Small and middle-sized machine shops want to load their machines and move plates and pallets without lifting by hand. They need a four-legged gantry robot that carries a gripper in three straight directions over a fixed work area.

It runs two shifts a day in a dry, dusty hall, behind the customer's fence. Forklifts bring work in at both ends with their masts up, while the robot waits at the other end. The shop's own fitters look after it with ordinary tools. If the power fails, the load must stay up. Before a fitter goes under the tool, he must be able to secure the loaded vertical axis by hand, without trusting its drive.

Price matters in the middle range: buyers compare it with a year or two of labour. The maker is a machine builder with the usual cutting, forming, casting, welding, machining, heat treatment and finishing at hand or nearby, and trade suppliers of mechanical, electrical and plastic parts.

| Need | Target or limit |
|---|---|
| Volume | 40 a year |
| Payload, gripper included | 150 kg |
| Working travel in plan | at least 2,300 by 1,750 mm |
| Height of bare tool face over floor | from 200 to 1,250 mm |
| Speed, long / cross / vertical | 1.2 / 1.7 / 0.8 m/s |
| Loaded acceleration in plan | 1.5 m/s² |
| Return to a taught point, same load | ±0.1 mm |
| Guide life, long axis | 10,000 km |
| Room, all motion included | 4.2 by 4.0 m, 5.0 m high |
| Open ends | 2.0 m wide, nothing fixed overhead |
| Mass | at most 2,500 kg |
| Floor out of level | up to 8 mm |
| Tool face | ISO 9409-1-125-6-M10 |
| Supply | three-phase 380 V, 12 kVA; air at 6 bar, also at the tool |

# The design

X is the long axis, Y the cross axis and Z the vertical one. My mass estimates are 415 kg for the bridge, 199 for the carriage and 145 for the ram. With the payload, X moves 909 kg, Y 494 kg and Z 295 kg.

**Keeping both ends open**

1. *Two separate portals.* Each has two columns and a beam along X; only the floor and the bridge link them. Cross-beams at the ends would stiffen the frame, but they would block a raised mast. The bases leave 2,272 mm between the portals.

2. *Stiffened columns.* Without cross-beams, the columns resist Y acceleration as cantilevers. With the bridge at one pair, each takes 494 × 1.5 / 2 = 371 N. A plain 203 mm square tube with a 6.35 mm wall would then move 371 × 2,600³ / (3 × 210,000 × 3.23e7) = 0.32 mm. A 159 mm tube is therefore welded to the lower part of each, on the side facing the other portal. Filling the columns with concrete would add about 790 kg to 1,950 kg and break the mass limit.

3. *Beam length.* Travel of 2,650 mm, a 630 mm bridge end, two 72 mm buffers and two 88 mm blocks need 3,600 mm. The capped beam is 3,641 mm long.

4. *Uneven floor.* Each base stands on six hollow jack screws round its anchors. They allow about 10 mm of height difference.

**One bridge tube, with the load beside it**

5. *Single tube.* A pair with the ram between them would remove the overhang, but adds about 130 kg of tube and another set of machined guide seats. One 203 mm square tube with a 7.9 mm wall sags 4,846 × 2,881³ / (48 × 210,000 × 3.95e7) = 0.29 mm under the loaded carriage. A 152 mm tube with that wall would sag 0.72 mm.

6. *The price of it.* The tool axis hangs 310 mm beside the tube's centre. A full payload twists the bridge tube enough to swing the lowered tool about 0.16 mm at mid-span. Loaded and empty points must be taught separately.

7. *Rigid ram.* A telescopic ram would save height, but adds a second set of guides. A one-piece 165 by 127 mm tube tops out 4.52 m over the floor with its buffer squeezed, so the room allows it. Fully lowered, it bends 225 × 2,278³ / (3 × 210,000 × 9.22e6) = 0.46 mm under the payload's side force at 1.5 m/s², and must settle before placing.

**Moving fast over long strokes**

8. *Racks on all axes.* A 40 mm ball screw with 40 mm lead would turn at 1,800 rpm for 1.2 m/s. Over 2.6 m, with one end held rigidly, its safe speed is near 760 rpm. Module 3 racks have no such limit, and a 20-tooth pinion gives 200 mm a turn.

| Axis | Motor, reducer | Rated force at top speed | Needed | Top speed |
|---|---|---|---|---|
| X | 3 kW, 10:1 | 2,089 N | 909 × 1.5 = 1,364 N | 1.4 m/s |
| Y | 3 kW, 7:1 | 1,462 N | 494 × 1.5 = 741 N | 2.0 m/s |
| Z | 4 kW, 10:1 | 3,760 N | 295 × 9.81 = 2,894 N | 1.0 m/s |

The margin covers friction and rotor inertia. Y has a right-angle reducer: its drive reaches 213 mm from the carriage plate, where an in-line one would reach 392.

9. *X driven at the rear only.* A second motor would need synchronising. Instead the guides resist yaw. With the carriage at the front, the moment is 741 N × 2.38 m + 622 N × 1.38 m = 2.6 kNm, or 2.6 kN sideways on each outer block, 510 mm apart. X therefore has three long guide blocks at each end.

10. *Guide life.* I estimate 3.9 kN down and 4.6 kN sideways on the worst block at mid-span. With C = 61 kN, life is 100 × (61 / 8.5)³ = 37,000 km. If the carriage works only at the front, the estimate falls to 13,000 km.

11. *Backlash.* Three arcminutes in the reducer are 0.03 mm at the rack. Each reducer sits in a slotted plate, and a push screw sets the tooth play to another 0.03 mm.

**Straight guides on welded tubes**

12. *Seats milled after welding.* Rails and racks need straight beds, which tubes don't offer. Each gets one 9.5 mm flat bar, welded on and milled to 6 mm; the remaining edges locate rail or rack. Milling a beam's rail bed with stress at yield would bow it 235 × 99 × 147 × 3,520² / (8 × 210,000 × 9.85e7) = 0.26 mm. With 30 MPa left after stress relief, that becomes 0.03 mm. This takes a furnace and a portal mill, and is the costly step.

13. *Room for error in the joints.* Wedge-shaped brackets join the plates to the guide blocks. Two on one rail locate each plate with dowels, and the carriage plate has such a pair on each of its two axes; the others settle within their screw clearance before tightening. Forcing them would load the blocks. A thin plate, ground to the measured gap, closes the bridge's length.

**Stopping and holding**

14. *Brakes and buffers.* The Z brake holds 32 × 10 / 0.0318 = 10 kN against 2.9 kN. Each travel ends at a software limit, a proximity switch and a polyurethane buffer. Reference flags stand 450 mm before the buffers on X and Y and 140 on Z, ahead of estimated braking distances of 270, 410 and 100 mm. Y and Z have only 40 mm to spare, so their loaded stops must be measured before release; if one is longer than its flags allow, they move further from the buffers.

15. *Hand lock.* A plunger in the carriage pins the ram at five heights, 250 mm apart. Its M24 sleeve is the weakest section: 2,894 × 46 / 676 = about 200 MPa, which its alloy steel can take. A drive that fails between two of these heights leaves the ram on its brake, where the pin finds no hole. There a chain with a shortening hook and a turnbuckle, supplied with the robot but not in the model yet, holds it at any height. From a step beside the load, the fitter shackles it through the carriage plate, 2.36 m over the floor, hooks it to an eye on the ram's flange and tightens it. A clamp on the greased rail would need a squeeze of about 2,894 / (2 × 0.1) = 14.5 kN. Chain, turnbuckle and eye are each rated for at least 700 kg against 295, and the flange bends at 2,894 × 27 / 1,344 = 58 MPa.

16. *Grippers.* The upper Z buffer moves down the ram in 100 mm steps, so that a long gripper stops above the floor. The tool flange has the standard's round rim to centre on, 160 mm across and 8 mm high; a plain plate as wide as the foot, 133 mm, has no room for one. The rim brings the flange to 26 mm, and the foot tube is cut to 304 mm to keep the tool heights.

**Cables and oil**

17. Fixed leads rise inside the rear left column and run through the beam to a connector. The X chain's cables plug in there, and three energy chains guide the leads, with bend radii of 140, 150 and 100 mm. Motor and encoder plugs differ in size. A pump feeds felt pinions that oil the racks.

**Making, for 40 machines a year**

- Frame, bridge and ram: sawn tube and cut plate, welded. Castings would need patterns for few parts.
- Beams, bridge and ram: straightened, stress-relieved, then all guide seats of a tube milled in one set-up.
- End and carriage plates: plasma-cut, ground, drilled and reamed.
- Tool flange: cut from plate, its rim and recess turned, then drilled and reamed.
- Wedges and buffer blocks: milled from bar.
- Trays, decks and brackets: laser-cut, with bends where needed.
- Bought: guides, racks, motors, reducers, energy chains, buffers, sensors, pump, connectors, screws, and the ram's eye and holding chain.

**Assembly and service**

1. Fit rails, racks and flags to their tubes.
2. Set the anchors, then level and lock the columns.
3. Lay the shims, lower the beams, align and clamp them; add the X tray and chain.
4. Fit the bridge ends, lower the bridge between them, slide in the fitting plate.
5. Build each drive on the bench. Pass the X drive through its window and slide it into mesh; add the Y tray and chain, and the deck with pump and box.
6. Join ram, carriage and Z drive, hang them on the bridge, add the Y drive and the foot.
7. Add the carriage deck, the Z chain, cables and oil lines; test the brakes.

For service, pin the ram, or chain it between the pin's heights, before opening its drive. A worn motor or encoder cable unplugs at both ends.

**Check against the brief**

| Target | Verdict |
|---|---|
| 40 a year | the processes suit it, but capacity isn't shown: hours at the furnace and portal mill are to be worked out, then tested |
| 150 kg | met by drive and brake; whole machine to be load-tested |
| Plan travel | met: 2,610 by 1,950 mm between software limits |
| Tool height | met: 132 to 1,392 mm, bare flange |
| Speeds | met: 1.4 / 2.0 / 1.0 m/s |
| 1.5 m/s² | met: about 1.9 on X and 2.5 on Y at rated force |
| ±0.1 mm | to be tested; approach from one side, after settling |
| 10,000 km | met by estimate, even at the front |
| Room | met: 3.78 by 3.60 m, 4.52 m high, buffers squeezed |
| Open ends | met: 2.27 m |
| 2,500 kg | met by estimate: 1,950 kg, or about 2,210 counted piece by piece; to be weighed |
| 8 mm floor error | met: about 10 mm |
| Tool face | met: bolt circle, recess, pin and round outer rim |
| Supply | motors total 10 kW, but 2.5 × 10 = 25 kW if all peak at once; the controller must hold them to 12 kVA together, and overlapping peaks are to be tested. Air reaches the foot |
| Load held; hand lock | load held: met by calculation; hand lock: met by the pin at its five heights; between them it depends on the chain, which must still be added to the model; both to be tested |
| Middle price | not costed; a priced parts list must be set against a year or two of labour before release |
| Dusty hall, two shifts | not shown: the guide blocks have wipers, but rails and racks lie open; wear to be tested, with covers added if dust gets in |
| Ordinary tools | met for screws and nuts: hexagon keys up to 10 mm, spanners up to 55 mm |

The racks and pinions run open, so the robot depends on the customer's fence.



design.py (build123d, millimetres) builds the pieces and their assembly, and ends with product, the parts list, where each made piece names the folder of its shop programs. Its other words: bodies: what moves as one, the first standing still; joins: how the copies of a body hold; joints: a tree, each at 0 in the pose drawn; stops: copies that meet at the end of a range; couples: gears, screws, belts and cables; cables: drawn only; order: each copy with the way it comes from, and how far; show: about six seconds of the product at work; stands: false if it is held, hung or bolted down; mounted: what a wall, door or bench holds; yearly: how many are made in a year; spec: the ratings, loads, sizes and flows of such a product; drives: what moves each axis; tools: tool points with their payload. Part 1 of 4:

FILE: design.py
"""Four-column Cartesian gantry robot: rack-driven X, Y and Z on profile rails, 150 kg payload."""
import math
from collections import defaultdict

from build123d import *


X, Y, Z = Vector(1, 0, 0), Vector(0, 1, 0), Vector(0, 0, 1)
BOTH = (-1, 1)
STAND = (Align.CENTER, Align.CENTER, Align.MIN)
HANG = (Align.CENTER, Align.CENTER, Align.MAX)
FLIP = Rot(180, 0, 0)

# ---- Screws: coarse pitch, clearance hole, counterbore, cap head, key
PITCH = {5: 0.8, 6: 1, 8: 1.25, 10: 1.5, 12: 1.75, 16: 2, 20: 2.5}
TAP_DRILL = {5: 4.2, 6: 5, 8: 6.8, 10: 8.5, 12: 10.2, 16: 14, 20: 17.5}
CLEAR = {5: 5.5, 6: 6.6, 8: 9, 10: 11, 12: 13.5, 16: 17.5, 20: 22}
COUNTERBORE = {6: 11, 8: 15, 10: 17}
CAP_HEAD = {5: 8.5, 6: 10, 8: 13, 10: 16, 12: 18}
HEX_KEY = {5: 4, 6: 5, 8: 6, 10: 8, 12: 10}
FLAT_HEAD = 2.24  # ISO 10642 head, in diameters
LEAD_IN = 0.5
DOWEL_D, DOWEL_IN, REAM_STOCK = 8, 12, 0.2

# ---- Stock thicknesses
THIN, SHEET, LIGHT, PLATE, RIB, MEDIUM, STOUT, HEAVY, THICK = 2.28, 3.04, 4.76, 6.35, 9.53, 12.7, 15.88, 19.05, 25.4
BEND_RADIUS = {THIN: 2.5, SHEET: 3.5, LIGHT: 5, PLATE: 8}

# ---- Anchors and bases; z = 0 is at the anchors' tips
FLOOR_Z = 190  # top of the concrete
ANCHOR_LENGTH, ANCHOR_X, ANCHOR_Y = 335, 166, 248
PAD_D, PAD_H, PAD_SEAT_D, PAD_SEAT_DEPTH = 85, 28, 38, 3
SLEEVE_D, SLEEVE_PITCH, SLEEVE_THREAD, SLEEVE_HEX, SLEEVE_HEAD = 36, 2, 55, 38.1, 10
SLEEVE_RELIEF_D, SLEEVE_RELIEF = 33, 5
LOCK_NUT_AF, LOCK_NUT_H = 55, 18
BASE_Z, BASE_W, BASE_L, BASE_CORNER, BASE_OFFSET = 225, 410, 580, 25, 74
VENT_D = 22  # drains each tube through the base

# ---- Columns
SPAN_X, SPAN_Y = 3250, 3000
COLUMN, COLUMN_WALL, COLUMN_R, COLUMN_LENGTH = 203.2, 6.35, 14, 2260
STIFFENER, STIFFENER_WALL, STIFFENER_R, STIFFENER_MID, MITRE = 158.75, 6.35, 11, 1262, 45
PORT_D, PORT_Z = 92, (90, 930)
CLIP_Z = [995 + 80 * k for k in range(5)]
INLET_PLATE, INLET_T, INLET_HOLES, INLET_SHIFT = 160, 4, 68, 20  # cover plate; behind it, three cuts of the hole saw open 132 x 92
HOUSING, INSERT, INSERT_FACE, HOOD_H = (120, 43, 34), (112, 35, 12), (104, 27, 14), 60  # heavy-duty connector, size 24 B
HOOD_SCREWS, HOOD_EAR = [(70 * j, 0) for j in BOTH], 8
EARTH_Z, LUG_T = 240, 1.5  # one column of each portal takes the hall's protective conductor
HEAD_L, HEAD_W, HEAD_CORNER, SEAT_W, SHIM_INSET = 370, 225, 12, 219, 6
STUD_X, STUD_Y, STUD_LENGTH, STUD_IN = 155, 80, 120, 20
JACK_LENGTH = 60
GUSSET_OUT, GUSSET_DOWN, GUSSET_Y, GUSSET_SNIPE = 52, 80, 42, 10
WAY_D = 110  # cable way from the column into the beam
SIDE_BLOCK_W, SIDE_BLOCK_H, SIDE_BLOCK_HOLES, SIDE_BLOCK_SINK = 57.15, 47.625, 18, 9
COLUMN_Z = BASE_Z + HEAVY
HEAD_Z = COLUMN_Z + COLUMN_LENGTH
SEAT_Z = HEAD_Z + HEAVY + PLATE
PUSH_RISE = HEAVY / 2 + PLATE + THICK / 2

# ---- Beams
BEAM_W, BEAM_H, BEAM_WALL, BEAM_R, BEAM_LENGTH = 203.2, 279.4, 9.525, 15, 3628
BEAM_TOP = SEAT_Z + THICK + BEAM_H
BEAM_FACE = SPAN_Y / 2 - BEAM_W / 2
SPARE_X, SPARE_Z = (1548, 1798), (-104, -54)  # tapped holes in the front beam's outer face
EYE_X, EYE_M = 840, 16  # threads for lifting eyes
LEVEL_PAD, LEVEL_PAD_X = (120, 30), 1585
ZERO_PLATE, ZERO_NOTCH, ZERO_X, ZERO_RISE = (32, 20), (4, 6), -1263, 30
HAND_HOLE_RISE = 67  # under the tray, where the cables turn from the column into the beam

# ---- Guides, size 30, on seats that are welded on as bar, stress-relieved with their tube, then milled 3.5 down; what is left of the bar forms the shoulders
SEAT, SEAT_STOCK = 6, 9.525
RAIL_W, RAIL_H, RAIL_PITCH, RAIL_BORE, RAIL_SINK, RAIL_EDGE, RAIL_PLAY = 28, 26, 80, 14, 12, 42, 0.05
RAIL_SIDE = [(13.5, 0), (14, 0.5), (14, 7), (10.5, 11), (10.5, 14), (14, 18), (14, 23), (11, 26)]
RAIL_LENGTH = {"X": 3520, "Y": 2640, "Z": 2120}
BLOCK_H, BLOCK_W, BLOCK_WAIST, BLOCK_FLANGE, BLOCK_CLEAR = 42, 90, 60, 16, 6
BLOCK, LONG_BLOCK = (70, 98), (98, 125)  # body, and length over the wipers; the long ones lie under the X wedges and take the bridge's yaw
BLOCK_HOLES = [(26 * i, 36 * j) for i in BOTH for j in BOTH]
PLATE_GAP, PLATE_T, PLATE_SINK, PLATE_CORNER = 43, 25, 9, 6
WEDGE_W, WEDGE_HIGH, WEDGE_LOW, WEDGE_GRIP = 120.65, 62, 28, 16
LONG_WEDGE, SHORT_WEDGE = (PLATE_GAP + RAIL_EDGE, 65), (55, 70)  # root and tip, from the rail's middle
WEDGE_LIP = 4  # the shoulder for the block's reference edge
ROOT_COLUMNS, ROOT_ROWS, ROOT_DEPTH = (-40, 0, 40), (8, 41), 17
ROOT_PIN_Z = 24  # one dowel, about which the wedge squares itself on its block
TIP_HOLES, TIP_Z, TIP_DEPTH = (-20, 20), 18, 10

# ---- Racks and pinions: module 3, helical, 200 mm a turn
# The push screw sets the backlash to 0.03; the teeth are drawn with more
MODULE, TEETH, TOOTH_PITCH, PRESSURE, BACKLASH = 3, 20, 10, 20, 0.3
HELIX = math.acos(math.pi * MODULE / TOOTH_PITCH)
FLANK = math.atan(math.tan(math.radians(PRESSURE)) / math.cos(HELIX))
PINION_R = TEETH * TOOTH_PITCH / (2 * math.pi)
RACK_W, RACK_BACK, RACK_HOLE, RACK_PITCH, RACK_SINK = 29, 26, 17, 125, 9
RACK_LENGTH = {"X": 3375, "Y": 2625, "Z": 1875}  # over 2000, two lengths butt in a tooth gap, set by a mating gauge and then pinned; they are drawn as one
RACK_PIN, RACK_PINNED = 27.5, {"X": (0, 5, 9, 14, 18, 23), "Y": (0, 4, 8, 13, 17), "Z": (0, 5, 10)}  # a dowel stands so far before each of these screws; its hole is reamed through rack, seat and tube once the rack is set

# ---- Seats, one bar under each rail and rack: the bar's edges and the bed's, from the line of screws. A rail lies between two shoulders, a rack with its back on one
SEAT_BAR = {"rail": (-19.05, 19.05), "rack": (-12.7, 15.875)}
SEAT_BED = {"rail": (-RAIL_W / 2, RAIL_W / 2 + RAIL_PLAY), "rack": (SEAT_BAR["rack"][0], RACK_BACK - RACK_HOLE)}
SEAT_SETBACK = {"X": 0, "Y": 10, "Z": 0}  # from each end of rail and rack; on the bridge it lets the cutter run out before the flanges
SEATS = {a: {kind: f"{size} {kind} seat" for kind in SEAT_BAR} for a, size in (("X", "X long"), ("Y", "Long"), ("Z", "Short"))}

# ---- Drives; z counts from the rack's seat toward the motor
RATIO = {"X": 10, "Y": 7, "Z": 10}
MOTOR_KW = {"X": 3, "Y": 3, "Z": 4}
MOTOR_NM = {"X": 9.8, "Y": 9.8, "Z": 12.6}
BRAKE_NM = {"X": 16, "Y": 16, "Z": 32}
MOTOR_BODY = {"X": 215, "Y": 215, "Z": 230}
MOTOR_GRAMS = {"X": 13000, "Y": 13000, "Z": 14500}
MOTOR_RPM, MOTOR_TOP_RPM, OVERLOAD, EFFICIENCY = 3000, 5000, 2.5, 0.95
AXIS_RPM = {"X": 4200, "Y": 4200, "Z": MOTOR_RPM}  # above its rated speed a motor keeps its power, and its torque falls
MOTOR_FLANGE, MOTOR_FLANGE_T, MOTOR_SIZE, MOTOR_CORNER, MOTOR_CAP = 130, 14, 124, 34, 25
MOTOR_HOLES, MOTOR_SHAFT, MOTOR_SHAFT_L, ROTOR_D = 145 / 2 / math.sqrt(2), 24, 55, 70
PLUG_OUT, PLUG_BACK = 92, {"motor": 60, "encoder": 22}  # out from the axis; back from the body's end
PLUG_D, PLUG_THREAD = {"motor": 28, "encoder": 22}, {"motor": 23, "encoder": 17}  # neither plug fits the other's socket
PLUG_L, PLUG_GRIP, PLUG_WALL = 26, 10, 2.5
PILOT_D, PILOT_PLAY, REDUCER_FLANGE, REDUCER_HOLES, REDUCER_L = 110, 0.03, 115, 46, 140
ELBOW_Z, ELBOW_OUT, RING_D = 136, 150, 84
SHAFT_D, SHAFT_END, SHAFT_SHOULDER = 32, 7.5, 60
KEY, MOTOR_KEY = (10, 8, 5, SHAFT_D, 29.5), (8, 7, 4, MOTOR_SHAFT, -31)  # DIN 6885 A: width, height, depth in the shaft; the shaft, and the place along it
KEY_L, KEY_PLAY = 40, 0.3
PINION_HUB_D, PINION_L, RECESS_D, RECESS = 50, 50, 42, 7
END_WASHER_D, END_WASHER_T, END_SCREW, END_THREAD = 38, 10, 12, 28  # the shaft has a DIN 332 centre hole with this thread
SPACER_D, SPACER_BORE = 42, 32.1
HUB_D, HUB_L, HUB_SLIT, HUB_SCREW_X, HUB_SCREW_Z, HUB_GRIP, HUB_ACCESS = 60, 20, 2, 20, -20, 7, 12
FELT_X, FELT_FROM, FELT_TO, AXLE_D, AXLE_HEX, AXLE_TIP = 72, 2, 27, 16, 22.225, -3
AXLE_PLAY, AXLE_RELIEF_D, AXLE_RELIEF, CLIP_D, CLIP_T, CLIP_GROOVE = 0.1, 13, 3.15, 12, 1.3, 1.5
OIL_BORE, OIL_CROSS, NIPPLE_D, NIPPLE_PITCH, NIPPLE_THREAD, NIPPLE_L = 7, 2.5, 8, 1, 9, 16
WINDOW_W, MESH_TRAVEL = 88, 8
MESH_Z = PLATE_GAP - SEAT + PLATE_T
MESH_T, MESH_BACK, MESH_FRONT, MESH_W, MESH_CORNER, SLOT_L = 12, 65, 86, 180, 8, 17
MESH_HOLES = [(x, 75 * j) for x in (-42, 60) for j in BOTH]
PUSH_X, PUSH_L, PUSH_W, PUSH_H, PUSH_HOLES, PUSH_GAP, PUSH_LENGTH = 45, 60, 19.05, 15.875, 20, 4, 35
REDUCER_Z = MESH_Z + MESH_T
FELT_TURN = math.degrees(FELT_X % TOOTH_PITCH / PINION_R)
AXLE_SHOULDER, AXLE_GROOVE, OIL_Z = FELT_TO + AXLE_PLAY, FELT_FROM - AXLE_PLAY, (FELT_FROM + FELT_TO) / 2
OIL_DEPTH = REDUCER_Z - OIL_Z + OIL_CROSS

# ---- Travel from the pose, from buffer to buffer; the controller stops 20 short of each
# Every motor has a spring-applied brake, which closes on a fault or without power. Loaded and from top speed, with 40 ms of delay,
# it stops X in 270, Y in 410 and Z in 100. The safety controller holds each axis under a braking ramp that ends at 0.5 m/s on the buffer,
# and checks the encoder against a reference flag before each ramp. Each buffer has 50 of free stroke for that run-in.
TRAVEL = {"X": (-2560, 90), "Y": (-1600, 390), "Z": (-1180, 120)}
TOOL_STEPS = (100, 200, 300, 400)  # for a gripper, the upper Z buffer and its flags move down the ram by its length
BIG_BUFFER, SMALL_BUFFER, BUFFER_STUD = (56, 72, 32), (40, 70, 22), 16  # diameter, length, height of the axis
BUFFER_BLOCK = {"X": (88, 76.2, 57.15), "Y": (75, 57.15, 38.1), "Z": (64, 50.8, 63.5)}
BUFFER_HOLES = {"X": ((-14, -74), 24), "Y": ((-14, -60), 18), "Z": ((-12, -42), 16)}
BUFFER_M, BUFFER_GRIP = {"X": 8, "Y": 8, "Z": 6}, {"X": 35, "Y": 26, "Z": 12}
BRACKET_LAND, BRACKET_TOE = 20, 12
STRIKER, STRIKER_L, STRIKER_HOLES, STRIKER_SINK = 31.75, 60, 18, 14
STRIKER_POST_W, STRIKER_POST_L, STRIKER_POST_ROWS = 60.325, 142, (108, 132)  # the rows count from its top
SENSOR_OUT, REFERENCE_TRACK, LIMIT_TRACK, SENSOR_L, SENSOR_GAP, SENSOR_HOLE = 50, 108, 84, 62, 2.5, 12.5
SENSOR_BRACKET, SENSOR_ARM = (-32, 70, 123), (40, 15)  # from, to along the travel, out from the rail; widths of its arms
FLAG_L, FLAG_W, FLAG_HOLES = 60, 15.875, 18
FLAG_LEAD = -20  # a limit sensor switches 10 before the buffer is met, and stays so through its stroke
REFERENCE_LEAD = {"X": 450, "Y": 450, "Z": 140}  # from each buffer, more than the brake's way

# ---- Bridge
BRIDGE_X, BRIDGE_Z = 1235, BEAM_TOP - 29
END_W, END_TOP, SADDLE_H, END_H, WEDGE_STEP = 630, BEAM_TOP + 126, 372, 310, 255
SADDLE_Y = BEAM_FACE - PLATE_GAP - PLATE_T
END_Y = -(BEAM_FACE + RAIL_EDGE - SHORT_WEDGE[0] - PLATE_T)
BRIDGE_FACE, BRIDGE_WALL = 953, 7.938
FLANGE, FITTING, FITTING_STOCK = 16, 3, 3.42  # the fitting plate is ground to the gap that the bridge leaves
BRIDGE_Y, BRIDGE_LENGTH = (SADDLE_Y + END_Y) / 2, SADDLE_Y - END_Y - 2 * FLANGE - FITTING
BRIDGE_FLANGE = (-122, 146, 142)  # left, right, half height
FLANGE_HOLES = [(x, 122 * j) for x in (-15, 80) for j in BOTH] + [(124, 60 * j) for j in BOTH]
FLANGE_DOWELS = [(32, 122 * j) for j in BOTH]
X_PINION_X, X_PITCH_Z, X_BUFFER_Z = 1280, BEAM_TOP - 72, BEAM_TOP - 140
Y_RACK_Y, Y_PITCH_Z, Y_BUFFER_Z = -10, BRIDGE_Z + 53, BRIDGE_Z - 55
FOOT_BAR_L, FOOT_BAR_H, FOOT_BAR_X, FOOT_BAR_HOLES = 185, 57.15, (955, 1245), (105, 165)
X_DECK_Z = END_TOP + FOOT_BAR_H
X_DECK_LEFT, X_DECK_RIGHT, X_DECK_REAR, X_DECK_TONGUE = 945, 1605, 1712, (1010, 1120, 1848)
X_GUSSET, X_GUSSET_IN, X_DECK_WAY = (270, 52), 12, 50
WALL_Y, WALL_FROM, WALL_TO, WALL_H, WALL_LIP, WALL_LIP_TO = 1700, 952, 1598, 168, 28, 1245
WALL_WINDOW, WALL_WINDOW_X, WALL_WINDOW_Z, WALL_RIB_X, WALL_RIB = (132, 28), 1055, 27, 1215, (60, 150)
PUMP_X, PUMP_Z, PUMP_SIZE, PUMP_TANK, PUMP_HOLES = 1055, 3070, (124, 100, 120), (95, 145), ((-82, 82), (14, 76))
PUMP_BACK, PUMP_SPARE, PUMP_WINDOW, PUMP_WINDOW_Z = (184, 8, 96), ((-29, 29), (16, 36)), (132, 80), 46
X_BOX_X, X_BOX_Z = 1427, 3050

# ---- Carriage
CARRIAGE_Y, CARRIAGE_W, CARRIAGE_TOP, CARRIAGE_BOTTOM, CARRIAGE_CHAMFER = 595, 560, 315, -285, 28
CARRIAGE_BACK = BRIDGE_FACE - PLATE_GAP
CARRIAGE_FACE = CARRIAGE_BACK - PLATE_T
Y_WEDGE, Z_WEDGES = 222, (-225, 255)
Y_PINION_Y, Z_PINION_Y, Z_PINION_Z = CARRIAGE_Y + 215, CARRIAGE_Y - 12, BRIDGE_Z + 222
Y_STRIKE, Z_STRIKE, Z_BUFFER_Y = 170, (-225, 410), CARRIAGE_Y - 20
NOTCH_W, NOTCH_H = 64, 54  # lets the lower Z buffer block follow its buffer past the plate's edge
# A plunger pins the ram to the carriage before anyone works under it or opens its drive
LOCK_Z, LOCK_STEPS, LOCK_STROKE = BRIDGE_Z - 165, (0, 250, 500, 750, 1000), 15
LOCK_PIN, LOCK_THREAD, LOCK_PITCH, LOCK_REACH, LOCK_HEAD = 16, 24, 2, PLATE_T + PLATE_GAP - 5, 12
# Between the pin's heights, a chain with a turnbuckle holds the ram, from a shackle in this hole to the eye on the ram's flange; it isn't drawn
SHACKLE_Y, SHACKLE_Z, SHACKLE_D = CARRIAGE_Y + 80, BRIDGE_Z - 260, 22
Y_DECK_Z = BRIDGE_Z + 289
Y_DECK = [(0, -260), (345, -226), (505, -115), (505, 212), (345, 258), (0, 258)]
Y_DECK_WAY, Y_GUSSET, DECK_PAD_Y, DECK_PAD, DECK_PAD_HOLES = (290, 20, 130), (325, 63.5), 215, (80, 63.5), 26
POST_W, POST_H, Y_BOX_X, Y_BOX_Y, Y_BOX_Z = 25.4, 320, 1148, CARRIAGE_Y + 88, 3268
OIL_BLOCK_Y, OIL_BLOCK_Z, OIL_BLOCK, OIL_WAY_Z, OIL_WAY_D = CARRIAGE_Y + 97, BRIDGE_Z + 245, (25, 70, 20), BRIDGE_Z + 155, 13

# ---- Ram
RAM_W, RAM_D, RAM_WALL, RAM_R, RAM_Z, RAM_LENGTH = 165.1, 127, 6.35, 10, 1850, 2680
RAM_FACE = CARRIAGE_FACE - PLATE_GAP
RAM_X = RAM_FACE - RAM_W / 2
Z_RAIL_Z, Z_RACK_Z = 3420, Z_PINION_Z + 430
STRIP_X, STRIP_W, STRIP_Z, STRIP_L, STRIP_HOLES = 707.5, 31.75, 3455, 2070, (-1000, -500, 0, 650, 1000)
RAM_WAY_Z, RAM_WAY_D = 3775, 21
FOOT_X, FOOT_W, FOOT_D, FOOT_WALL, FOOT_R, FOOT_LENGTH = 745, 133.35, 222.25, 4.763, 8, 304
FOOT_HOLES, FOOT_DOWELS, FOOT_WAY = [(40 * i, 88 * j) for i in BOTH for j in BOTH], [(0, 88 * j) for j in BOTH], 50
RAM_FLANGE = (196, 222)
RAM_EYE, EYE_COLLAR, EYE_RING, EYE_RISE, EYE_STEM = (90, 90), (35, 10), (63, 35, 14), 32, 27  # from the foot's axis; DIN 580, M16
SOCKET_Z, SOCKET_X, SOCKET_THREAD = 150, 25, 20
TOOL_T, TOOL_PCD, TOOL_RECESS, TOOL_RECESS_DEPTH, TOOL_PIN, TOOL_SINK = 26, 125, 80, 8, 10, 19  # ISO 9409-1-125-6-M10
TOOL_RIM, TOOL_RIM_H = 160, 8  # the round rim that a gripper can centre on
FOOT_Z = RAM_Z - 2 * MEDIUM - FOOT_LENGTH
TOOL_Z = FOOT_Z - MEDIUM - TOOL_T

# ---- Energy chains: bend radius, height, width, links in the fixed and in the moving run
CHAIN = {"X": (140, 50, 150, 3, 22), "Y": (150, 50, 135, 5, 15), "Z": (100, 45, 100, 18, 4)}
BEND_LINKS, BAND, CROSSBAR, CROSSBAR_IN = 7, 10, (20, 5), 4
CHAIN_END_L, CHAIN_END_T, CHAIN_PLAY, CHAIN_FLOOR, CHAIN_HOLES = 70, 8, 0.5, 6, 25
COMB_L, COMB_TOOTH, COMB_UNDER = 25, 5, 6.5
X_CHAIN_Y, X_BEND_X = 1780, -280
X_TRAY_Y, X_TRAY_W, X_TRAY_H, X_TRAY_L, TRAY_LIP = 1743, 236, 112, 3640, 18
BEAM_PORT_X, BEAM_PORT_RISE, TRAY_WINDOW, WINDOW_R = 150, 26, (170, 52), 6
TRAY_JOINT = {"X": 0, "Y": -430}  # each tray is two lengths that butt on an arm, for the laser's table
X_ARMS, ARM_W, X_ARM, ARM_HOLES = (-1780, -890, TRAY_JOINT["X"], 890, 1780), 60, (262, 100), (-50, -82)
Y_CHAIN_X, Y_BEND_Y, Y_TRAY_W, Y_TRAY_H, Y_TRAY_Z = 1488, -200, 156, 150, BRIDGE_Z + 21
Y_ARMS, Y_ARM, TRAY_HOLES = (-1290, TRAY_JOINT["Y"], -150, 850), (405, 100), (16, 20)
TIE_HOLE_Y, TIE_HOLE_Z, TIE_HOLE_D = [415 * k - 50 for k in range(-3, 4)], 32, 9
ARM_WEB, ARM_WEB_SNIPE = {"X": (230, 88), "Y": (370, 88)}, 12
Y_DRIVER_X, Y_DRIVER_FOOT, Y_DRIVER_REACH = 1406, 44, 146
Z_CHAIN_Y, Z_BEND_Z = 402, 4005
Z_POST_H, Z_POST_LEG, POST_WINDOW, POST_WINDOW_Z = 220, 22, (46, 66), 42
Z_DRIVER_Z, Z_DRIVER_H, Z_DRIVER_LEG, Z_DRIVER_HOLES = 3715, 205, 54, (3735, 3895)
TIE_SLOT, TIE_SLOT_RISE, TIE_SLOT_Y = (36, 5), (67, 81), 24
BOX_L, BOX_D, BOX_H, BOX_WALL, LID_H, BOX_ENTRY, BOX_ENTRY_D, BOX_COLLAR = 325, 125, 140, 1.5, 8, -100, 46, 12
KNOCK_OUT_D, KNOCK_OUT_Z = 40, 56
BOX_HOLES, MODULE_X, MODULE_SIZE = ((-140, 140), (25, 115)), 45, (170, 70, 90)

# ---- Cables: diameters, in the order in which they lie in the chains
LEADS = {"X encoder": 7, "X motor": 12, "bus": 9, "air": 8, "Z motor": 12, "Z encoder": 7, "Y motor": 12, "Y encoder": 7}
TOOL_LEAD, PUMP_LEAD, SENSOR_LEAD, OIL_TUBE, LANE_GAP, CABLE_BEND = 7, 5, 3, 4, 1, 4  # the bend's radius in diameters
BOX_LEADS = {"X": [LEADS["bus"]] * 2 + [PUMP_LEAD] + [SENSOR_LEAD] * 3, "Y": [TOOL_LEAD] + [SENSOR_LEAD] * 6 + [LEADS["bus"]]}


# ================================================================ Frames and hole patterns

def frame(origin, z=Z, x=X):
    return Plane(origin, x_dir=x, z_dir=z).location


def spots(at, points, z=0):
    return [at * Pos(x, y, z) for x, y in points]


def grid(xs, ys):
    return [(x, y) for x in xs for y in ys]


def row(count, pitch):
    """Even holes along x, about the middle."""
    return [(pitch * (k - (count - 1) / 2), 0) for k in range(count)]


def lanes(sizes):
    """The middles of cables that lie side by side, from the middle of their row."""
    sizes = list(sizes)
    return [(sum(sizes[k + 1:]) - sum(sizes[:k])) / 2 + LANE_GAP * ((len(sizes) - 1) / 2 - k) for k in range(len(sizes))]


def lift(places, z):
    return [at * Pos(0, 0, z) for at in places]


def each(copies, places):
    return [copy * at for copy in copies for at in places]


def local(origin, places):
    return each([origin.inverse()], places)


def way_of(at, axis="z"):
    return getattr(Plane(at), axis + "_dir")


def point(at, x=0, y=0, z=0):
    return (at * Pos(x, y, z)).position


HOME = Location()
COLUMNS = {(i, j): Pos(i * SPAN_X / 2, j * SPAN_Y / 2, 0) * Rot(0, 0, 180 if j > 0 else 0) for j in BOTH for i in BOTH}
ANCHORS = grid((-ANCHOR_X, ANCHOR_X), [BASE_OFFSET + k * ANCHOR_Y for k in (-1, 0, 1)])
STIFFENER_Y = (COLUMN + STIFFENER) / 2
STUDS, JACKS = grid((-STUD_X, STUD_X), (-STUD_Y, STUD_Y)), grid((-STUD_X, STUD_X), (0,))
SIDE_BLOCKS = [frame((0, j * HEAD_W / 2, HEAVY / 2), j * Y, -j * X) for j in BOTH]
SIDE_HOLES = grid((-SIDE_BLOCK_HOLES, SIDE_BLOCK_HOLES), (0,))
PORTS = [frame((0, -COLUMN / 2, z), -Y) for z in PORT_Z]
EARTHS = {"Ported column": frame((COLUMN / 2, 0, EARTH_Z), X, -Z), "Feed column": frame((0, -COLUMN / 2, EARTH_Z), -Y, -Z)}
INLET, INLET_CUTS = PORTS[0] * Rot(0, 0, 90), row(3, INLET_SHIFT)
INLET_SCREWS = grid((-INLET_HOLES, INLET_HOLES), (-INLET_HOLES, INLET_HOLES))

FRONT_BEAM, REAR_BEAM = (Pos(0, j * SPAN_Y / 2, BEAM_TOP - BEAM_H / 2) for j in BOTH)
BRIDGE = Pos(BRIDGE_FACE + COLUMN / 2, BRIDGE_Y + FITTING / 2, BRIDGE_Z)
RAM = Pos(RAM_X, CARRIAGE_Y, RAM_Z)
FOOT = Pos(FOOT_X, CARRIAGE_Y, FOOT_Z)
SADDLE = frame((BRIDGE_X, SADDLE_Y + PLATE_T, END_TOP), -Y)
END_PLATE = frame((BRIDGE_X, END_Y, END_TOP), -Y)
CARRIAGE = frame((CARRIAGE_FACE, CARRIAGE_Y, BRIDGE_Z), X, Y)
FLANGES = [frame((BRIDGE.position.X, END_Y, BRIDGE_Z), Y), frame((BRIDGE.position.X, SADDLE_Y, BRIDGE_Z), -Y)]

# A track lies on its tube's face under the rail's middle: x along it, y away from the plate that drives, z out.
TRACKS = {
    "X": [frame((0, j * (BEAM_FACE + RAIL_EDGE), BEAM_TOP), Z, j * X) for j in BOTH],
    "Y": [frame((BRIDGE_FACE + RAIL_EDGE, BRIDGE_Y, BRIDGE_Z + j * COLUMN / 2), j * Z, -j * Y) for j in BOTH],
    "Z": [frame((RAM_FACE - RAIL_EDGE, CARRIAGE_Y + j * RAM_D / 2, Z_RAIL_Z), j * Y, -j * Z) for j in BOTH],
}
AXIS = {"X": X, "Y": Y, "Z": Z}
BLOCKS_AT = {"X": [BRIDGE_X + k * WEDGE_STEP for k in (-1, 0, 1)], "Y": [CARRIAGE_Y + j * Y_WEDGE for j in BOTH], "Z": [BRIDGE_Z + z for z in Z_WEDGES]}


def slid(at, axis, to):
    """The same frame, moved along an axis of the robot to that coordinate."""
    return Pos(AXIS[axis] * (to - at.position.dot(AXIS[axis]))) * at


WEDGES = {a: [[slid(track, a, s) * Pos(0, 0, SEAT + BLOCK_H) for s in BLOCKS_AT[a]] for track in TRACKS[a]] for a in AXIS}
# Two wedges on one rail locate a plate, and are dowelled to it. The others find their height on their blocks, within the play of their screws, and are then clamped.
DATUM_WEDGES = [wedges[end] for wedges in (*WEDGES["X"], WEDGES["Y"][1], WEDGES["Z"][1]) for end in (0, -1)]
RAIL_HOLES = {a: row(math.ceil(RAIL_LENGTH[a] / RAIL_PITCH), RAIL_PITCH) for a in AXIS}


def root_holes(root):
    return [frame((x, -root, z), -Y) for x in ROOT_COLUMNS for z in ROOT_ROWS]


def root_pins(root):
    return [frame((0, -root, ROOT_PIN_Z), -Y)]


def tip_holes(tip):
    return [frame((x, tip, TIP_Z), Y) for x in TIP_HOLES]


TIP_SCREWS = tip_holes(LONG_WEDGE[1])

# A rack lies on its seat with the pitch line along x and the teeth toward -y; its drive is turned the same way.
RACKS = {
    "X": frame((0, BEAM_FACE - SEAT, X_PITCH_Z), -Y, X),
    "Y": frame((BRIDGE_FACE - SEAT, Y_RACK_Y, Y_PITCH_Z), -X, -Y),
    "Z": frame((RAM_FACE + SEAT, Z_PINION_Y + PINION_R, Z_RACK_Z), X, -Z),
}
RACK_SEATS = {a: RACKS[a] * Pos(0, RACK_HOLE, -SEAT) for a in AXIS}
RACK_HOLES = {a: row(math.ceil(RACK_LENGTH[a] / RACK_PITCH), RACK_PITCH) for a in AXIS}
RACK_PINS = {a: spots(RACK_SEATS[a] * Pos(-RACK_PIN, 0), [RACK_HOLES[a][k] for k in RACK_PINNED[a]]) for a in AXIS}
DRIVES = {a: slid(RACKS[a], a, s) * Pos(0, -PINION_R, 0) for a, s in zip(AXIS, (X_PINION_X, Y_PINION_Y, Z_PINION_Z))}
IN_LINE, ELBOW = Pos(0, 0, REDUCER_L), frame((0, ELBOW_OUT, ELBOW_Z), Y, -Z)
MOTOR_SEAT = {"X": IN_LINE, "Y": ELBOW, "Z": IN_LINE}
MOTORS = {a: DRIVES[a] * Pos(0, 0, REDUCER_Z) * MOTOR_SEAT[a] for a in AXIS}
REDUCER_SCREWS, MOTOR_SCREWS = (grid((-s, s), (-s, s)) for s in (REDUCER_HOLES, MOTOR_HOLES))
PLUGS = {a: {kind: frame((0, PLUG_OUT - PLUG_L, MOTOR_BODY[a] - back), Y) for kind, back in PLUG_BACK.items()} for a in AXIS}
HUB_SCREW, HUB_KEY = frame((HUB_SCREW_X, 0, HUB_SCREW_Z), Y), Rot(0, 0, 90)  # the key lies opposite the slit
PUSH_BLOCK = Pos(PUSH_X, -MESH_W / 2 - PUSH_GAP - PUSH_W / 2, MESH_Z)
PUSH_SCREWS = grid((-PUSH_HOLES, PUSH_HOLES), (0,))

# Strikers ride on the plates; each buffer stands where its striker arrives at the end of the travel.
STRIKE_AT = {"X": [BRIDGE_X + j * END_W / 2 for j in BOTH], "Y": [CARRIAGE_Y + j * Y_STRIKE for j in BOTH], "Z": [BRIDGE_Z + z for z in Z_STRIKE]}
RUNS = {"X": TRAVEL["X"], "Y": TRAVEL["Y"], "Z": (-TRAVEL["Z"][1], -TRAVEL["Z"][0])}  # of the guide blocks along their rails
BUFFER = {"X": BIG_BUFFER, "Y": SMALL_BUFFER, "Z": SMALL_BUFFER}
BUFFER_FACE = {"X": ((0, BEAM_FACE, X_BUFFER_Z), -Y), "Y": ((BRIDGE_FACE, 0, Y_BUFFER_Z), -X), "Z": ((RAM_FACE, Z_BUFFER_Y, 0), X)}
BUFFER_BLOCKS = {a: [slid(frame(*BUFFER_FACE[a], -j * AXIS[a]), a, s + run + j * BUFFER[a][1]) for j, s, run in zip(BOTH, STRIKE_AT[a], RUNS[a])] for a in AXIS}
BUFFER_SCREWS = {a: grid(xs, (-y, y)) for a, (xs, y) in BUFFER_HOLES.items()}
STRIKERS = {a: [slid(frame(*BUFFER_FACE[a], AXIS[a]), a, s - j * STRIKER / 2) * Pos(0, 0, PLATE_GAP) * FLIP for j, s in zip(BOTH, STRIKE_AT[a])] for a in AXIS}
STRIKER_SCREWS = grid((0,), (-STRIKER_HOLES, STRIKER_HOLES))
STRIKER_POST = STRIKERS["Z"].pop() * Pos(STRIKER / 2, 0)  # the upper one of Z stands above the plate
STRIKER_POST_SCREWS = grid([-x for x in STRIKER_POST_ROWS], (-STRIKER_HOLES, STRIKER_HOLES))
LOCK = frame((CARRIAGE_BACK, Z_BUFFER_Y, LOCK_Z), X, Y)
SHACKLE = frame((CARRIAGE_BACK, SHACKLE_Y, SHACKLE_Z), X, Y)
LOCK_HOLES = [frame((RAM_FACE, Z_BUFFER_Y, LOCK_Z + z), X, Y) for z in LOCK_STEPS]

# A limit sensor on each outer wedge of the second track, and the reference sensor beside one of them
REFERENCE_END = {"X": 1, "Y": 1, "Z": 0}
SENSOR_SIDE = {a: [j * round(way_of(TRACKS[a][1], "x").dot(AXIS[a])) for j in BOTH] for a in AXIS}
SENSOR_WEDGES = {a: [WEDGES[a][1][0], WEDGES[a][1][-1]] for a in AXIS}
SENSED = {a: [(0, LIMIT_TRACK), (1, LIMIT_TRACK), (REFERENCE_END[a], REFERENCE_TRACK)] for a in AXIS}
SENSORS = {a: [SENSOR_WEDGES[a][end] * Pos(SENSOR_SIDE[a][end] * SENSOR_OUT, track, 0) for end, track in SENSED[a]] for a in AXIS}
SENSOR_TIP = PLATE + SENSOR_GAP - SEAT - BLOCK_H


def end_flags(a, end):
    """The limit flag and the reference flag at one end of an axis."""
    return [Pos(AXIS[a] * (RUNS[a][end] - BOTH[end] * lead)) * SENSORS[a][k] * Pos(0, 0, -SEAT - BLOCK_H) for k, lead in ((end, FLAG_LEAD), (2, REFERENCE_LEAD[a]))]


FLAGS = {a: end_flags(a, 0) + end_flags(a, 1) for a in AXIS}
FLAG_SCREWS = grid((-FLAG_HOLES, FLAG_HOLES), (0,))

# A chain bends round its origin: both runs go toward +x, the fixed one below and the moving one above.
LINK = {a: 2 * c[0] * math.sin(math.pi / (2 * BEND_LINKS)) for a, c in CHAIN.items()}
CHAIN_OUT = {a: c[0] + c[1] / 2 for a, c in CHAIN.items()}
END_OUT = {a: CHAIN_OUT[a] + CHAIN_PLAY + CHAIN_END_T for a in AXIS}
CHAINS = {
    "X": frame((X_BEND_X, X_CHAIN_Y, X_DECK_Z - END_OUT["X"])),
    "Y": frame((Y_CHAIN_X, Y_BEND_Y, Y_TRAY_Z + THIN + CHAIN_OUT["Y"]), Z, Y),
    "Z": frame((STRIP_X + CHAIN["Z"][0], Z_CHAIN_Y, Z_BEND_Z), -X, -Z),
}
CHAIN_SCREWS = grid((0,), (-CHAIN_HOLES, CHAIN_HOLES))
FIXED_ENDS = {a: CHAINS[a] * Pos((CHAIN[a][3] - 0.5) * LINK[a], 0, -CHAIN_OUT[a]) for a in AXIS}
MOVING_ENDS = {a: CHAINS[a] * Pos(CHAIN[a][4] * LINK[a] - CHAIN_END_L / 2, 0, END_OUT[a]) for a in AXIS}
X_TRAY_Z = FIXED_ENDS["X"].position.Z - THIN
X_RUN_Z = X_TRAY_Z + THIN + CHAIN["X"][1] / 2
TRAYS = {"X": Pos(0, X_TRAY_Y, X_TRAY_Z), "Y": frame((Y_CHAIN_X, BRIDGE_Y, Y_TRAY_Z), Z, -Y)}
TRAY_WAY = frame((BEAM_PORT_X, X_TRAY_Y - X_TRAY_W / 2 + THIN, X_RUN_Z + BEAM_PORT_RISE), Y)
Y_TRAY_L = SADDLE_Y - END_Y - 4
ARMS = {"X": [Pos(x, BEAM_FACE + BEAM_W, X_TRAY_Z) for x in X_ARMS], "Y": [frame((BRIDGE_FACE + COLUMN, y, Y_TRAY_Z), Z, -Y) for y in Y_ARMS]}
ARM_SCREWS = [frame((0, 0, z), Y) for z in ARM_HOLES]
TRAY_SCREWS = {a: [slid(TRAYS[a], a, s) * Pos(i * TRAY_HOLES[0], j * TRAY_HOLES[1]) for s in along for i, j in grid(BOTH, BOTH)] for a, along in (("X", X_ARMS), ("Y", Y_ARMS))}
TIE_HOLES = [frame((Y_CHAIN_X + i * Y_TRAY_W / 2, y, Y_TRAY_Z + TIE_HOLE_Z), i * X, Y) for i in BOTH for y in TIE_HOLE_Y]
BEAM_PORT = frame((BEAM_PORT_X, BEAM_FACE + BEAM_W, X_RUN_Z + BEAM_PORT_RISE), Y)
HOOD = BEAM_PORT * Pos(0, 0, HOUSING[2])
HAND_HOLE = frame((-SPAN_X / 2, BEAM_FACE + BEAM_W, BEAM_TOP - BEAM_H + HAND_HOLE_RISE), Y)

X_DECK = Pos(BRIDGE_X, SADDLE_Y, X_DECK_Z)
FOOT_BARS = [Pos(x, SADDLE_Y + PLATE_T / 2, END_TOP) for x in FOOT_BAR_X]
FOOT_BAR_SCREWS = grid(FOOT_BAR_HOLES, (0,))
WALL = Pos(WALL_FROM, WALL_Y, X_DECK_Z + PLATE)
WALL_WAY = frame((WALL_WINDOW_X, WALL_Y, X_DECK_Z + PLATE + WALL_WINDOW_Z), -Y)
PUMP = Pos(PUMP_X, WALL_Y + SHEET, PUMP_Z)
PUMP_SCREWS = [frame((x, 0, z), -Y) for x, z in grid(*PUMP_HOLES)]
BOXES = {"X": Pos(X_BOX_X, WALL_Y, X_BOX_Z), "Y": frame((Y_BOX_X, Y_BOX_Y, Y_BOX_Z), Z, Y)}
ENTRY = Pos(BOX_ENTRY, -BOX_D / 2, BOX_COLLAR / 2)
DECK_WAY = slid(BOXES["X"] * ENTRY, "Z", X_DECK_Z + PLATE)
BOX_SCREWS = [frame((x, 0, z), Y) for x, z in grid(*BOX_HOLES)]
LID_SCREWS = grid((8 - BOX_L / 2, BOX_L / 2 - 8), (-8, 8 - BOX_D))
MODULE_AT = Pos(MODULE_X, -BOX_D / 2, 10)
MODULE_SCREWS = grid((-60, 60), (-42, 42))
Y_DECK_AT = Pos(CARRIAGE_BACK, CARRIAGE_Y, Y_DECK_Z)
DECK_PADS = [frame((CARRIAGE_BACK, CARRIAGE_Y + j * DECK_PAD_Y, Y_DECK_Z - DECK_PAD[1] / 2), X, Y) for j in BOTH]
DECK_PAD_SCREWS = grid((-DECK_PAD_HOLES, DECK_PAD_HOLES), (-6,))
POSTS = [frame((Y_BOX_X, Y_BOX_Y + x, Y_DECK_Z + PLATE), Z, Y) for x in BOX_HOLES[0]]
Y_DRIVER = frame((Y_DRIVER_X, MOVING_ENDS["Y"].position.Y, Y_DECK_Z + PLATE), Z, -Y)
Y_DRIVER_SCREWS = spots(Y_DRIVER, grid((-20, 20), (-28,)))
Z_POST = slid(FIXED_ENDS["Z"], "Z", Y_DECK_Z + PLATE) * Pos(0, 0, -SHEET)
POST_WAY = Z_POST * Pos(-POST_WINDOW_Z, 0, SHEET)
Z_DRIVER = slid(MOVING_ENDS["Z"], "Z", Z_DRIVER_Z) * Pos(0, 0, SHEET)
OIL_BLOCK_AT = frame((CARRIAGE_BACK, OIL_BLOCK_Y, OIL_BLOCK_Z), X, Y)
OIL_WAY = slid(OIL_BLOCK_AT, "Z", OIL_WAY_Z)
OIL_BLOCK_SCREWS = grid((0,), (-28, 28))
STRIP = frame((STRIP_X, CARRIAGE_Y - RAM_D / 2, STRIP_Z), -Y, Z)
STRIP_SCREWS = spots(STRIP, grid(STRIP_HOLES, (0,)))
Z_DRIVER_SCREWS = [slid(STRIP, "Z", z) for z in Z_DRIVER_HOLES]
RAM_WAY = slid(STRIP, "Z", RAM_WAY_Z)
SOCKETS = [frame((j * SOCKET_X, FOOT_D / 2, SOCKET_Z), Y) for j in BOTH]

# Sections of the bent pieces, across their bends; the sheet lies to the left of each line
def tray_line(width, height):
    top = height - THIN
    return [(-width / 2 - TRAY_LIP, top), (-width / 2, top), (-width / 2, 0), (width / 2, 0), (width / 2, top), (width / 2 + TRAY_LIP, top)]


X_TRAY_LINE, Y_TRAY_LINE = tray_line(X_TRAY_W, X_TRAY_H), tray_line(Y_TRAY_W, Y_TRAY_H)
X_ARM_LINE, Y_ARM_LINE = ([(reach, 0), (0, 0), (0, -leg)] for reach, leg in (X_ARM, Y_ARM))
SENSOR_LINE = [(LONG_WEDGE[1], WEDGE_LOW), (LONG_WEDGE[1], 0), (SENSOR_BRACKET[2], 0)]
WALL_LINE = [(SHEET, 0), (SHEET, WALL_H), (-WALL_LIP, WALL_H)]
Y_DRIVER_H = MOVING_ENDS["Y"].position.Z - Y_DRIVER.position.Z
Y_DRIVER_LINE = [(-Y_DRIVER_FOOT, 0), (LIGHT, 0), (LIGHT, Y_DRIVER_H), (Y_DRIVER_REACH, Y_DRIVER_H)]
Z_HALF = CHAIN["Z"][2] / 2 + 11
Z_POST_LINE = [(-Z_HALF, Z_POST_LEG), (-Z_HALF, 0), (Z_HALF, 0), (Z_HALF, Z_POST_LEG)]
Z_DRIVER_BACK = Z_CHAIN_Y - (CARRIAGE_Y - RAM_D / 2 - PLATE)
Z_DRIVER_LINE = [(Z_HALF, -Z_DRIVER_LEG), (Z_HALF, 0), (Z_DRIVER_BACK, 0), (Z_DRIVER_BACK, -Z_DRIVER_LEG)]


# ================================================================ Features that many pieces share

def holes(places, d, depth):
    with Locations(*places):
        Hole(d / 2, depth)


def counterbored(places, m, sink, depth):
    with Locations(*places):
        CounterBoreHole(CLEAR[m] / 2, COUNTERBORE[m] / 2, sink, depth)


def countersunk(places, m, depth):
    with Locations(*places):
        CounterSinkHole(CLEAR[m] / 2, FLAT_HEAD * m / 2, depth, 90)


def drilled(places, d, depth):
    """Blind holes that end in the drill's point."""
    holes(places, d, depth)
    with Locations(*[at * Pos(0, 0, -depth) * FLIP for at in places]):
        Cone(d / 2, 0, d / 2 / math.tan(math.radians(59)), align=STAND, mode=Mode.SUBTRACT)


def tapped(places, m, depth):
    """Blind threads, drilled three pitches deeper."""
    drilled(places, TAP_DRILL[m], depth + 3 * PITCH[m])
    holes(places, m, depth)


def reamed(places, d, depth):
    """Blind holes for dowels."""
    drilled(places, d - REAM_STOCK, depth + 3)
    holes(places, d, depth)


def window(at, size, t):
    """An opening in a sheet."""
    with BuildSketch(mode=Mode.PRIVATE) as shape:
        RectangleRounded(*size, WINDOW_R)
    extrude(at * shape.sketch, -t, mode=Mode.SUBTRACT)


def tube_section(w, h, wall, r):
    with BuildSketch() as section:
        RectangleRounded(w, h, r)
        RectangleRounded(w - 2 * wall, h - 2 * wall, r - wall, mode=Mode.SUBTRACT)
    return section.sketch


def outline(points, r=0):
    with BuildSketch() as shape:
        Polygon(*points, align=None)
        if r:
            fillet(shape.vertices(), r)
    return shape.sketch


def bent_section(line, t):
    """The section of a sheet with square bends, in the plane YZ."""
    line = [Vector(p) for p in line]
    left = [Z.cross((b - a).normalized()) for a, b in zip(line, line[1:])]
    other = [p + n * t for p, n in zip(line, [left[0], *(a + b for a, b in zip(left, left[1:])), left[-1]])]
    with BuildSketch() as section:
        Polygon(*line, *other[::-1], align=None)
        for k in range(1, len(line) - 1):
            inner, outer = (other[k], line[k]) if left[k - 1].cross(left[k]).Z > 0 else (line[k], other[k])
            fillet(section.vertices().sort_by_distance(inner)[0], BEND_RADIUS[t])
            fillet(section.vertices().sort_by_distance(outer)[0], BEND_RADIUS[t] + t)
    return Plane.YZ * section.sketch


def turned(profile):
    """Revolves a half section of (radius, z) about Z."""
    revolve(Plane.XZ * outline(profile), Axis.Z)


def steps_profile(steps, z=0):
    """A solid's half section from (diameter, top) steps."""
    points = [(0, z)]
    for d, top in steps:
        points += [(d / 2, z), (d / 2, top)]
        z = top
    return points + [(0, z)]


def hexagon(af):
    with BuildSketch() as shape:
        RegularPolygon(af / 2, 6, major_radius=False)
    return shape.sketch


def cut_plate(points, t, r=0):
    with BuildPart() as plate:
        extrude(outline(points, r), t, dir=Z)
    return plate.part


def gusset(out, down, t, land=8, snipe=0):
    """A triangular web with its tips cut off; a snipe clears the weld or bend in its corner."""
    corner = [(0, snipe), (snipe, 0)] if snipe else [(0, 0)]
    return cut_plate([*corner, (out, 0), (out, land), (land, down), (0, down)], t)


def tube_cap(w, h, r, t):
    with BuildPart() as cap:
        with BuildSketch():
            RectangleRounded(w, h, r)
        extrude(amount=t)
    return cap.part


# ================================================================ Columns

def make_levelling_pad():
    with BuildPart() as pad:
        Cylinder(PAD_D / 2, PAD_H, align=STAND)
        chamfer(pad.edges().filter_by(GeomType.CIRCLE), 1)
        with Locations((0, 0, PAD_H)):
            CounterBoreHole(CLEAR[20] / 2, PAD_SEAT_D / 2, PAD_SEAT_DEPTH)
    return pad.part

def make_levelling_sleeve():
    """A hollow jack screw round the anchor."""
    r, relief = SLEEVE_D / 2, SLEEVE_THREAD - SLEEVE_RELIEF
    with BuildPart() as sleeve:
        turned([(0, 0), (r - 1.5, 0), (r, 1.5), (r, relief), (SLEEVE_RELIEF_D / 2, relief), (SLEEVE_RELIEF_D / 2, SLEEVE_THREAD), (0, SLEEVE_THREAD)])
        extrude(Pos(0, 0, SLEEVE_THREAD) * hexagon(SLEEVE_HEX), SLEEVE_HEAD)
        Hole(CLEAR[20] / 2)
    return sleeve.part


def make_base_plate():
    with BuildPart() as plate:
        with BuildSketch():
            with Locations((0, BASE_OFFSET)):
                RectangleRounded(BASE_W, BASE_L, BASE_CORNER)
        extrude(amount=HEAVY)
        holes(spots(HOME, ANCHORS, HEAVY), SLEEVE_D, HEAVY)
        holes(spots(HOME, [(0, 0), (0, STIFFENER_Y)], HEAVY), VENT_D, HEAVY)
    return plate.part


def make_column():
    with BuildPart() as column:
        extrude(tube_section(COLUMN, COLUMN, COLUMN_WALL, COLUMN_R), COLUMN_LENGTH)
    return column.part


def make_ported_column(earth=EARTHS["Ported column"]):
    with BuildPart() as column:
        add(make_column())
        holes(PORTS, PORT_D, COLUMN_WALL)
        holes([earth, *(frame((0, -COLUMN / 2, z), -Y) for z in CLIP_Z)], 6, COLUMN_WALL)
    return column.part


def make_feed_column():
    """The rear left column takes the plug from the cabinet"""
    with BuildPart() as column:
        add(make_ported_column(EARTHS["Feed column"]))
        holes(spots(INLET, INLET_CUTS), PORT_D, COLUMN_WALL)
        holes(spots(INLET, INLET_SCREWS), 6, COLUMN_WALL)
    return column.part


def make_stiffener():
    with BuildPart() as stiffener:
        extrude(tube_section(STIFFENER, STIFFENER, STIFFENER_WALL, STIFFENER_R), STIFFENER_MID + STIFFENER)
        split(bisect_by=Plane(Pos(0, 0, STIFFENER_MID) * Rot(-MITRE, 0, 0)), keep=Keep.BOTTOM)
    return stiffener.part


def make_stiffener_cap():
    return tube_cap(STIFFENER, STIFFENER / math.cos(math.radians(MITRE)) - 1, STIFFENER_R, LIGHT)


def make_head_gusset():
    return gusset(GUSSET_OUT, GUSSET_DOWN, RIB, GUSSET_SNIPE, GUSSET_SNIPE)


def head_blank(length, width, t):
    with BuildPart() as plate:
        with BuildSketch():
            RectangleRounded(length, width, HEAD_CORNER)
            Circle(WAY_D / 2, mode=Mode.SUBTRACT)
        extrude(amount=t)
    return plate.part


def make_head_plate():
    with BuildPart() as plate:
        add(head_blank(HEAD_L, HEAD_W, HEAVY))
        holes(spots(HOME, STUDS, HEAVY), CLEAR[20], HEAVY)  # wide, so that the beam can be shifted
        holes(spots(HOME, JACKS, HEAVY), 16, HEAVY)
        tapped(each(SIDE_BLOCKS, spots(HOME, SIDE_HOLES)), 8, 18)
    return plate.part


def make_shim():
    with BuildPart() as shim:
        add(head_blank(HEAD_L - 2 * SHIM_INSET, SEAT_W - 2 * SHIM_INSET, PLATE))
        holes(spots(HOME, STUDS + JACKS, PLATE), CLEAR[20], PLATE)
    return shim.part


def make_seat_plate():
    with BuildPart() as plate:
        add(head_blank(HEAD_L, SEAT_W, THICK))
        holes(spots(HOME, STUDS, THICK), 16, THICK)
    return plate.part


def make_side_block():
    """Carries the screw that pushes the beam sideways."""
    with BuildPart() as block:
        with Locations((0, (SIDE_BLOCK_H - HEAVY) / 2)):
            Box(SIDE_BLOCK_W, SIDE_BLOCK_H, HEAVY, align=STAND)
        counterbored(spots(HOME, SIDE_HOLES, HEAVY), 8, SIDE_BLOCK_SINK, HEAVY)
        holes([Pos(0, PUSH_RISE, HEAVY)], 10, HEAVY)
    return block.part


# ================================================================ Beams, bridge tube and ram

def axis_holes(origin, a, wall, tracks):
    """Threads in a tube for its rails, and with the second track for rack, buffers and flags; holes for the rack's dowels."""
    holes(local(origin, each(tracks, spots(HOME, RAIL_HOLES[a]))), 8, wall)
    if TRACKS[a][1] in tracks:
        holes(local(origin, spots(RACK_SEATS[a], RACK_HOLES[a])), 8, wall)
        holes(local(origin, RACK_PINS[a]), DOWEL_D, wall)
        holes(local(origin, each(BUFFER_BLOCKS[a], spots(HOME, BUFFER_SCREWS[a]))), BUFFER_M[a], wall)
        holes(local(origin, each(FLAGS[a], spots(HOME, FLAG_SCREWS))), 5, wall)


def beam_tube():
    with BuildPart() as beam:
        extrude(Plane.YZ * tube_section(BEAM_W, BEAM_H, BEAM_WALL, BEAM_R), BEAM_LENGTH / 2, both=True)
        holes([Pos(i * SPAN_X / 2, 0, -BEAM_H / 2) * FLIP for i in BOTH], PORT_D, BEAM_WALL)
        holes([Pos(i * EYE_X, 0, BEAM_H / 2) for i in BOTH], EYE_M, BEAM_WALL)
    return beam.part


def make_front_beam():
    with BuildPart() as beam:
        add(beam_tube())
        axis_holes(FRONT_BEAM, "X", BEAM_WALL, TRACKS["X"][:1])
        holes([frame((i * x, -BEAM_W / 2, z), -Y) for i in BOTH for x, z in grid(SPARE_X, SPARE_Z)], 8, BEAM_WALL)
    return beam.part


def make_rear_beam():
    with BuildPart() as beam:
        add(beam_tube())
        axis_holes(REAR_BEAM, "X", BEAM_WALL, TRACKS["X"][1:])
        holes(local(REAR_BEAM, each(ARMS["X"], ARM_SCREWS)), 8, BEAM_WALL)
        holes(local(REAR_BEAM, spots(BEAM_PORT, INLET_CUTS)), PORT_D, BEAM_WALL)  # for the socket that the chain's cables plug into
        holes(local(REAR_BEAM, spots(BEAM_PORT, INLET_SCREWS)), 6, BEAM_WALL)
        holes(local(REAR_BEAM, [HAND_HOLE]), PORT_D, BEAM_WALL)
    return beam.part


def make_beam_cap():
    return tube_cap(BEAM_W, BEAM_H, BEAM_R, PLATE)


def make_level_pad():
    """Takes the spirit level while the beam is set."""
    return tube_cap(*LEVEL_PAD, 4, SHEET)


def make_zero_plate():
    """Its notch marks the zero of X."""
    with BuildPart() as plate:
        add(tube_cap(*ZERO_PLATE, 2, SHEET))
        with Locations((0, ZERO_PLATE[1] / 2)):
            Box(*ZERO_NOTCH, SHEET, align=(Align.CENTER, Align.MAX, Align.MIN), mode=Mode.SUBTRACT)
    return plate.part


def make_seat(kind, a):
    """The bar under a rail or a rack; its bed and shoulders run unbroken from end to end."""
    length = (RAIL_LENGTH if kind == "rail" else RACK_LENGTH)[a] - 2 * SEAT_SETBACK[a]
    with BuildPart() as seat:
        for (near, far), z, mode in ((SEAT_BAR[kind], 0, Mode.ADD), (SEAT_BED[kind], SEAT, Mode.SUBTRACT)):
            with Locations((0, (near + far) / 2, z)):
                Box(length, far - near, SEAT_STOCK, align=STAND, mode=mode)
        holes(spots(HOME, (RAIL_HOLES if kind == "rail" else RACK_HOLES)[a], SEAT), 8, SEAT)
        if kind == "rack":
            holes(local(RACK_SEATS[a], lift(RACK_PINS[a], SEAT)), DOWEL_D, SEAT)
    return seat.part


def make_bridge_tube():
    with BuildPart() as tube:
        extrude(Plane.XZ * tube_section(COLUMN, COLUMN, BRIDGE_WALL, COLUMN_R), BRIDGE_LENGTH / 2, both=True)
        axis_holes(BRIDGE, "Y", BRIDGE_WALL, TRACKS["Y"])
        holes(local(BRIDGE, each(ARMS["Y"], ARM_SCREWS)), 8, BRIDGE_WALL)
    return tube.part


def flange_blank(t, dowel_holes):
    left, right, half = BRIDGE_FLANGE
    with BuildPart() as flange:
        extrude(outline([(left, -half), (right, -half), (right, half), (left, half)], HEAD_CORNER), t)
        holes([Pos(0, 0, t)], WAY_D, t)  # vents the tube
        holes(spots(HOME, FLANGE_HOLES, t), CLEAR[12], t)
        holes(spots(HOME, FLANGE_DOWELS, t), dowel_holes, t)
    return flange.part


def make_bridge_flange():
    """Its face at z = 0 is milled square to the rail seats, in their set-up."""
    return flange_blank(FLANGE, 10)


def make_fitting_plate():
    return flange_blank(FITTING, CLEAR[10])


def make_ram_tube():
    with BuildPart() as tube:
        extrude(tube_section(RAM_W, RAM_D, RAM_WALL, RAM_R), RAM_LENGTH)
        axis_holes(RAM, "Z", RAM_WALL, TRACKS["Z"])
        lower = [Pos(0, 0, -step) for step in TOOL_STEPS]
        holes(local(RAM, each(lower, spots(BUFFER_BLOCKS["Z"][1], BUFFER_SCREWS["Z"]))), BUFFER_M["Z"], RAM_WALL)
        holes(local(RAM, each(lower, each(end_flags("Z", 1), spots(HOME, FLAG_SCREWS)))), 5, RAM_WALL)
        holes(local(RAM, LOCK_HOLES), CLEAR[LOCK_PIN], RAM_WALL)
        holes(local(RAM, STRIP_SCREWS), 5, RAM_WALL)
        holes(local(RAM, Z_DRIVER_SCREWS), 6, RAM_WALL)
        holes(local(RAM, [RAM_WAY]), RAM_WAY_D, RAM_WALL)
    return tube.part


def make_ram_cap():
    return tube_cap(RAM_W, RAM_D, RAM_R, LIGHT)


def make_ram_flange():
    with BuildPart() as flange:
        with BuildSketch():
            with Locations((RAM_X - FOOT_X, 0)):
                RectangleRounded(*RAM_FLANGE, HEAD_CORNER)
            Circle(FOOT_WAY / 2, mode=Mode.SUBTRACT)
        extrude(amount=MEDIUM)
        holes(spots(HOME, FOOT_HOLES, MEDIUM), CLEAR[10], MEDIUM)
        holes([Pos(*RAM_EYE, MEDIUM)], EYE_M, MEDIUM)
        holes(spots(HOME, FOOT_DOWELS, MEDIUM), 8, MEDIUM)
    return flange.part


def make_ram_strip():
    """Keeps the Z chain off the ram's paint, and carries its driver."""
    with BuildPart() as strip:
        Box(STRIP_L, STRIP_W, PLATE, align=STAND)
        countersunk(lift(local(STRIP, STRIP_SCREWS), PLATE), 5, PLATE)
        holes(lift(local(STRIP, Z_DRIVER_SCREWS), PLATE), CLEAR[6], PLATE)
        holes(lift(local(STRIP, [RAM_WAY]), PLATE), RAM_WAY_D, PLATE)
    return strip.part


def make_foot_tube():
    with BuildPart() as tube:
        extrude(tube_section(FOOT_W, FOOT_D, FOOT_WALL, FOOT_R), FOOT_LENGTH)
        holes(SOCKETS, SOCKET_THREAD, FOOT_WALL)  # M20 x 1.5 for the tool's sockets
    return tube.part


def make_foot_plate():
    with BuildPart() as plate:
        add(tube_cap(FOOT_W, FOOT_D, FOOT_R, MEDIUM))
        holes([Pos(0, 0, MEDIUM)], FOOT_WAY, MEDIUM)
        holes(spots(HOME, FOOT_HOLES, MEDIUM), 10, MEDIUM)
        holes(spots(HOME, FOOT_DOWELS, MEDIUM), 8, MEDIUM)
    return plate.part


TOOL_PIN_AT = Rot(0, 0, 60) * Pos(TOOL_PCD / 2, 0, TOOL_T)
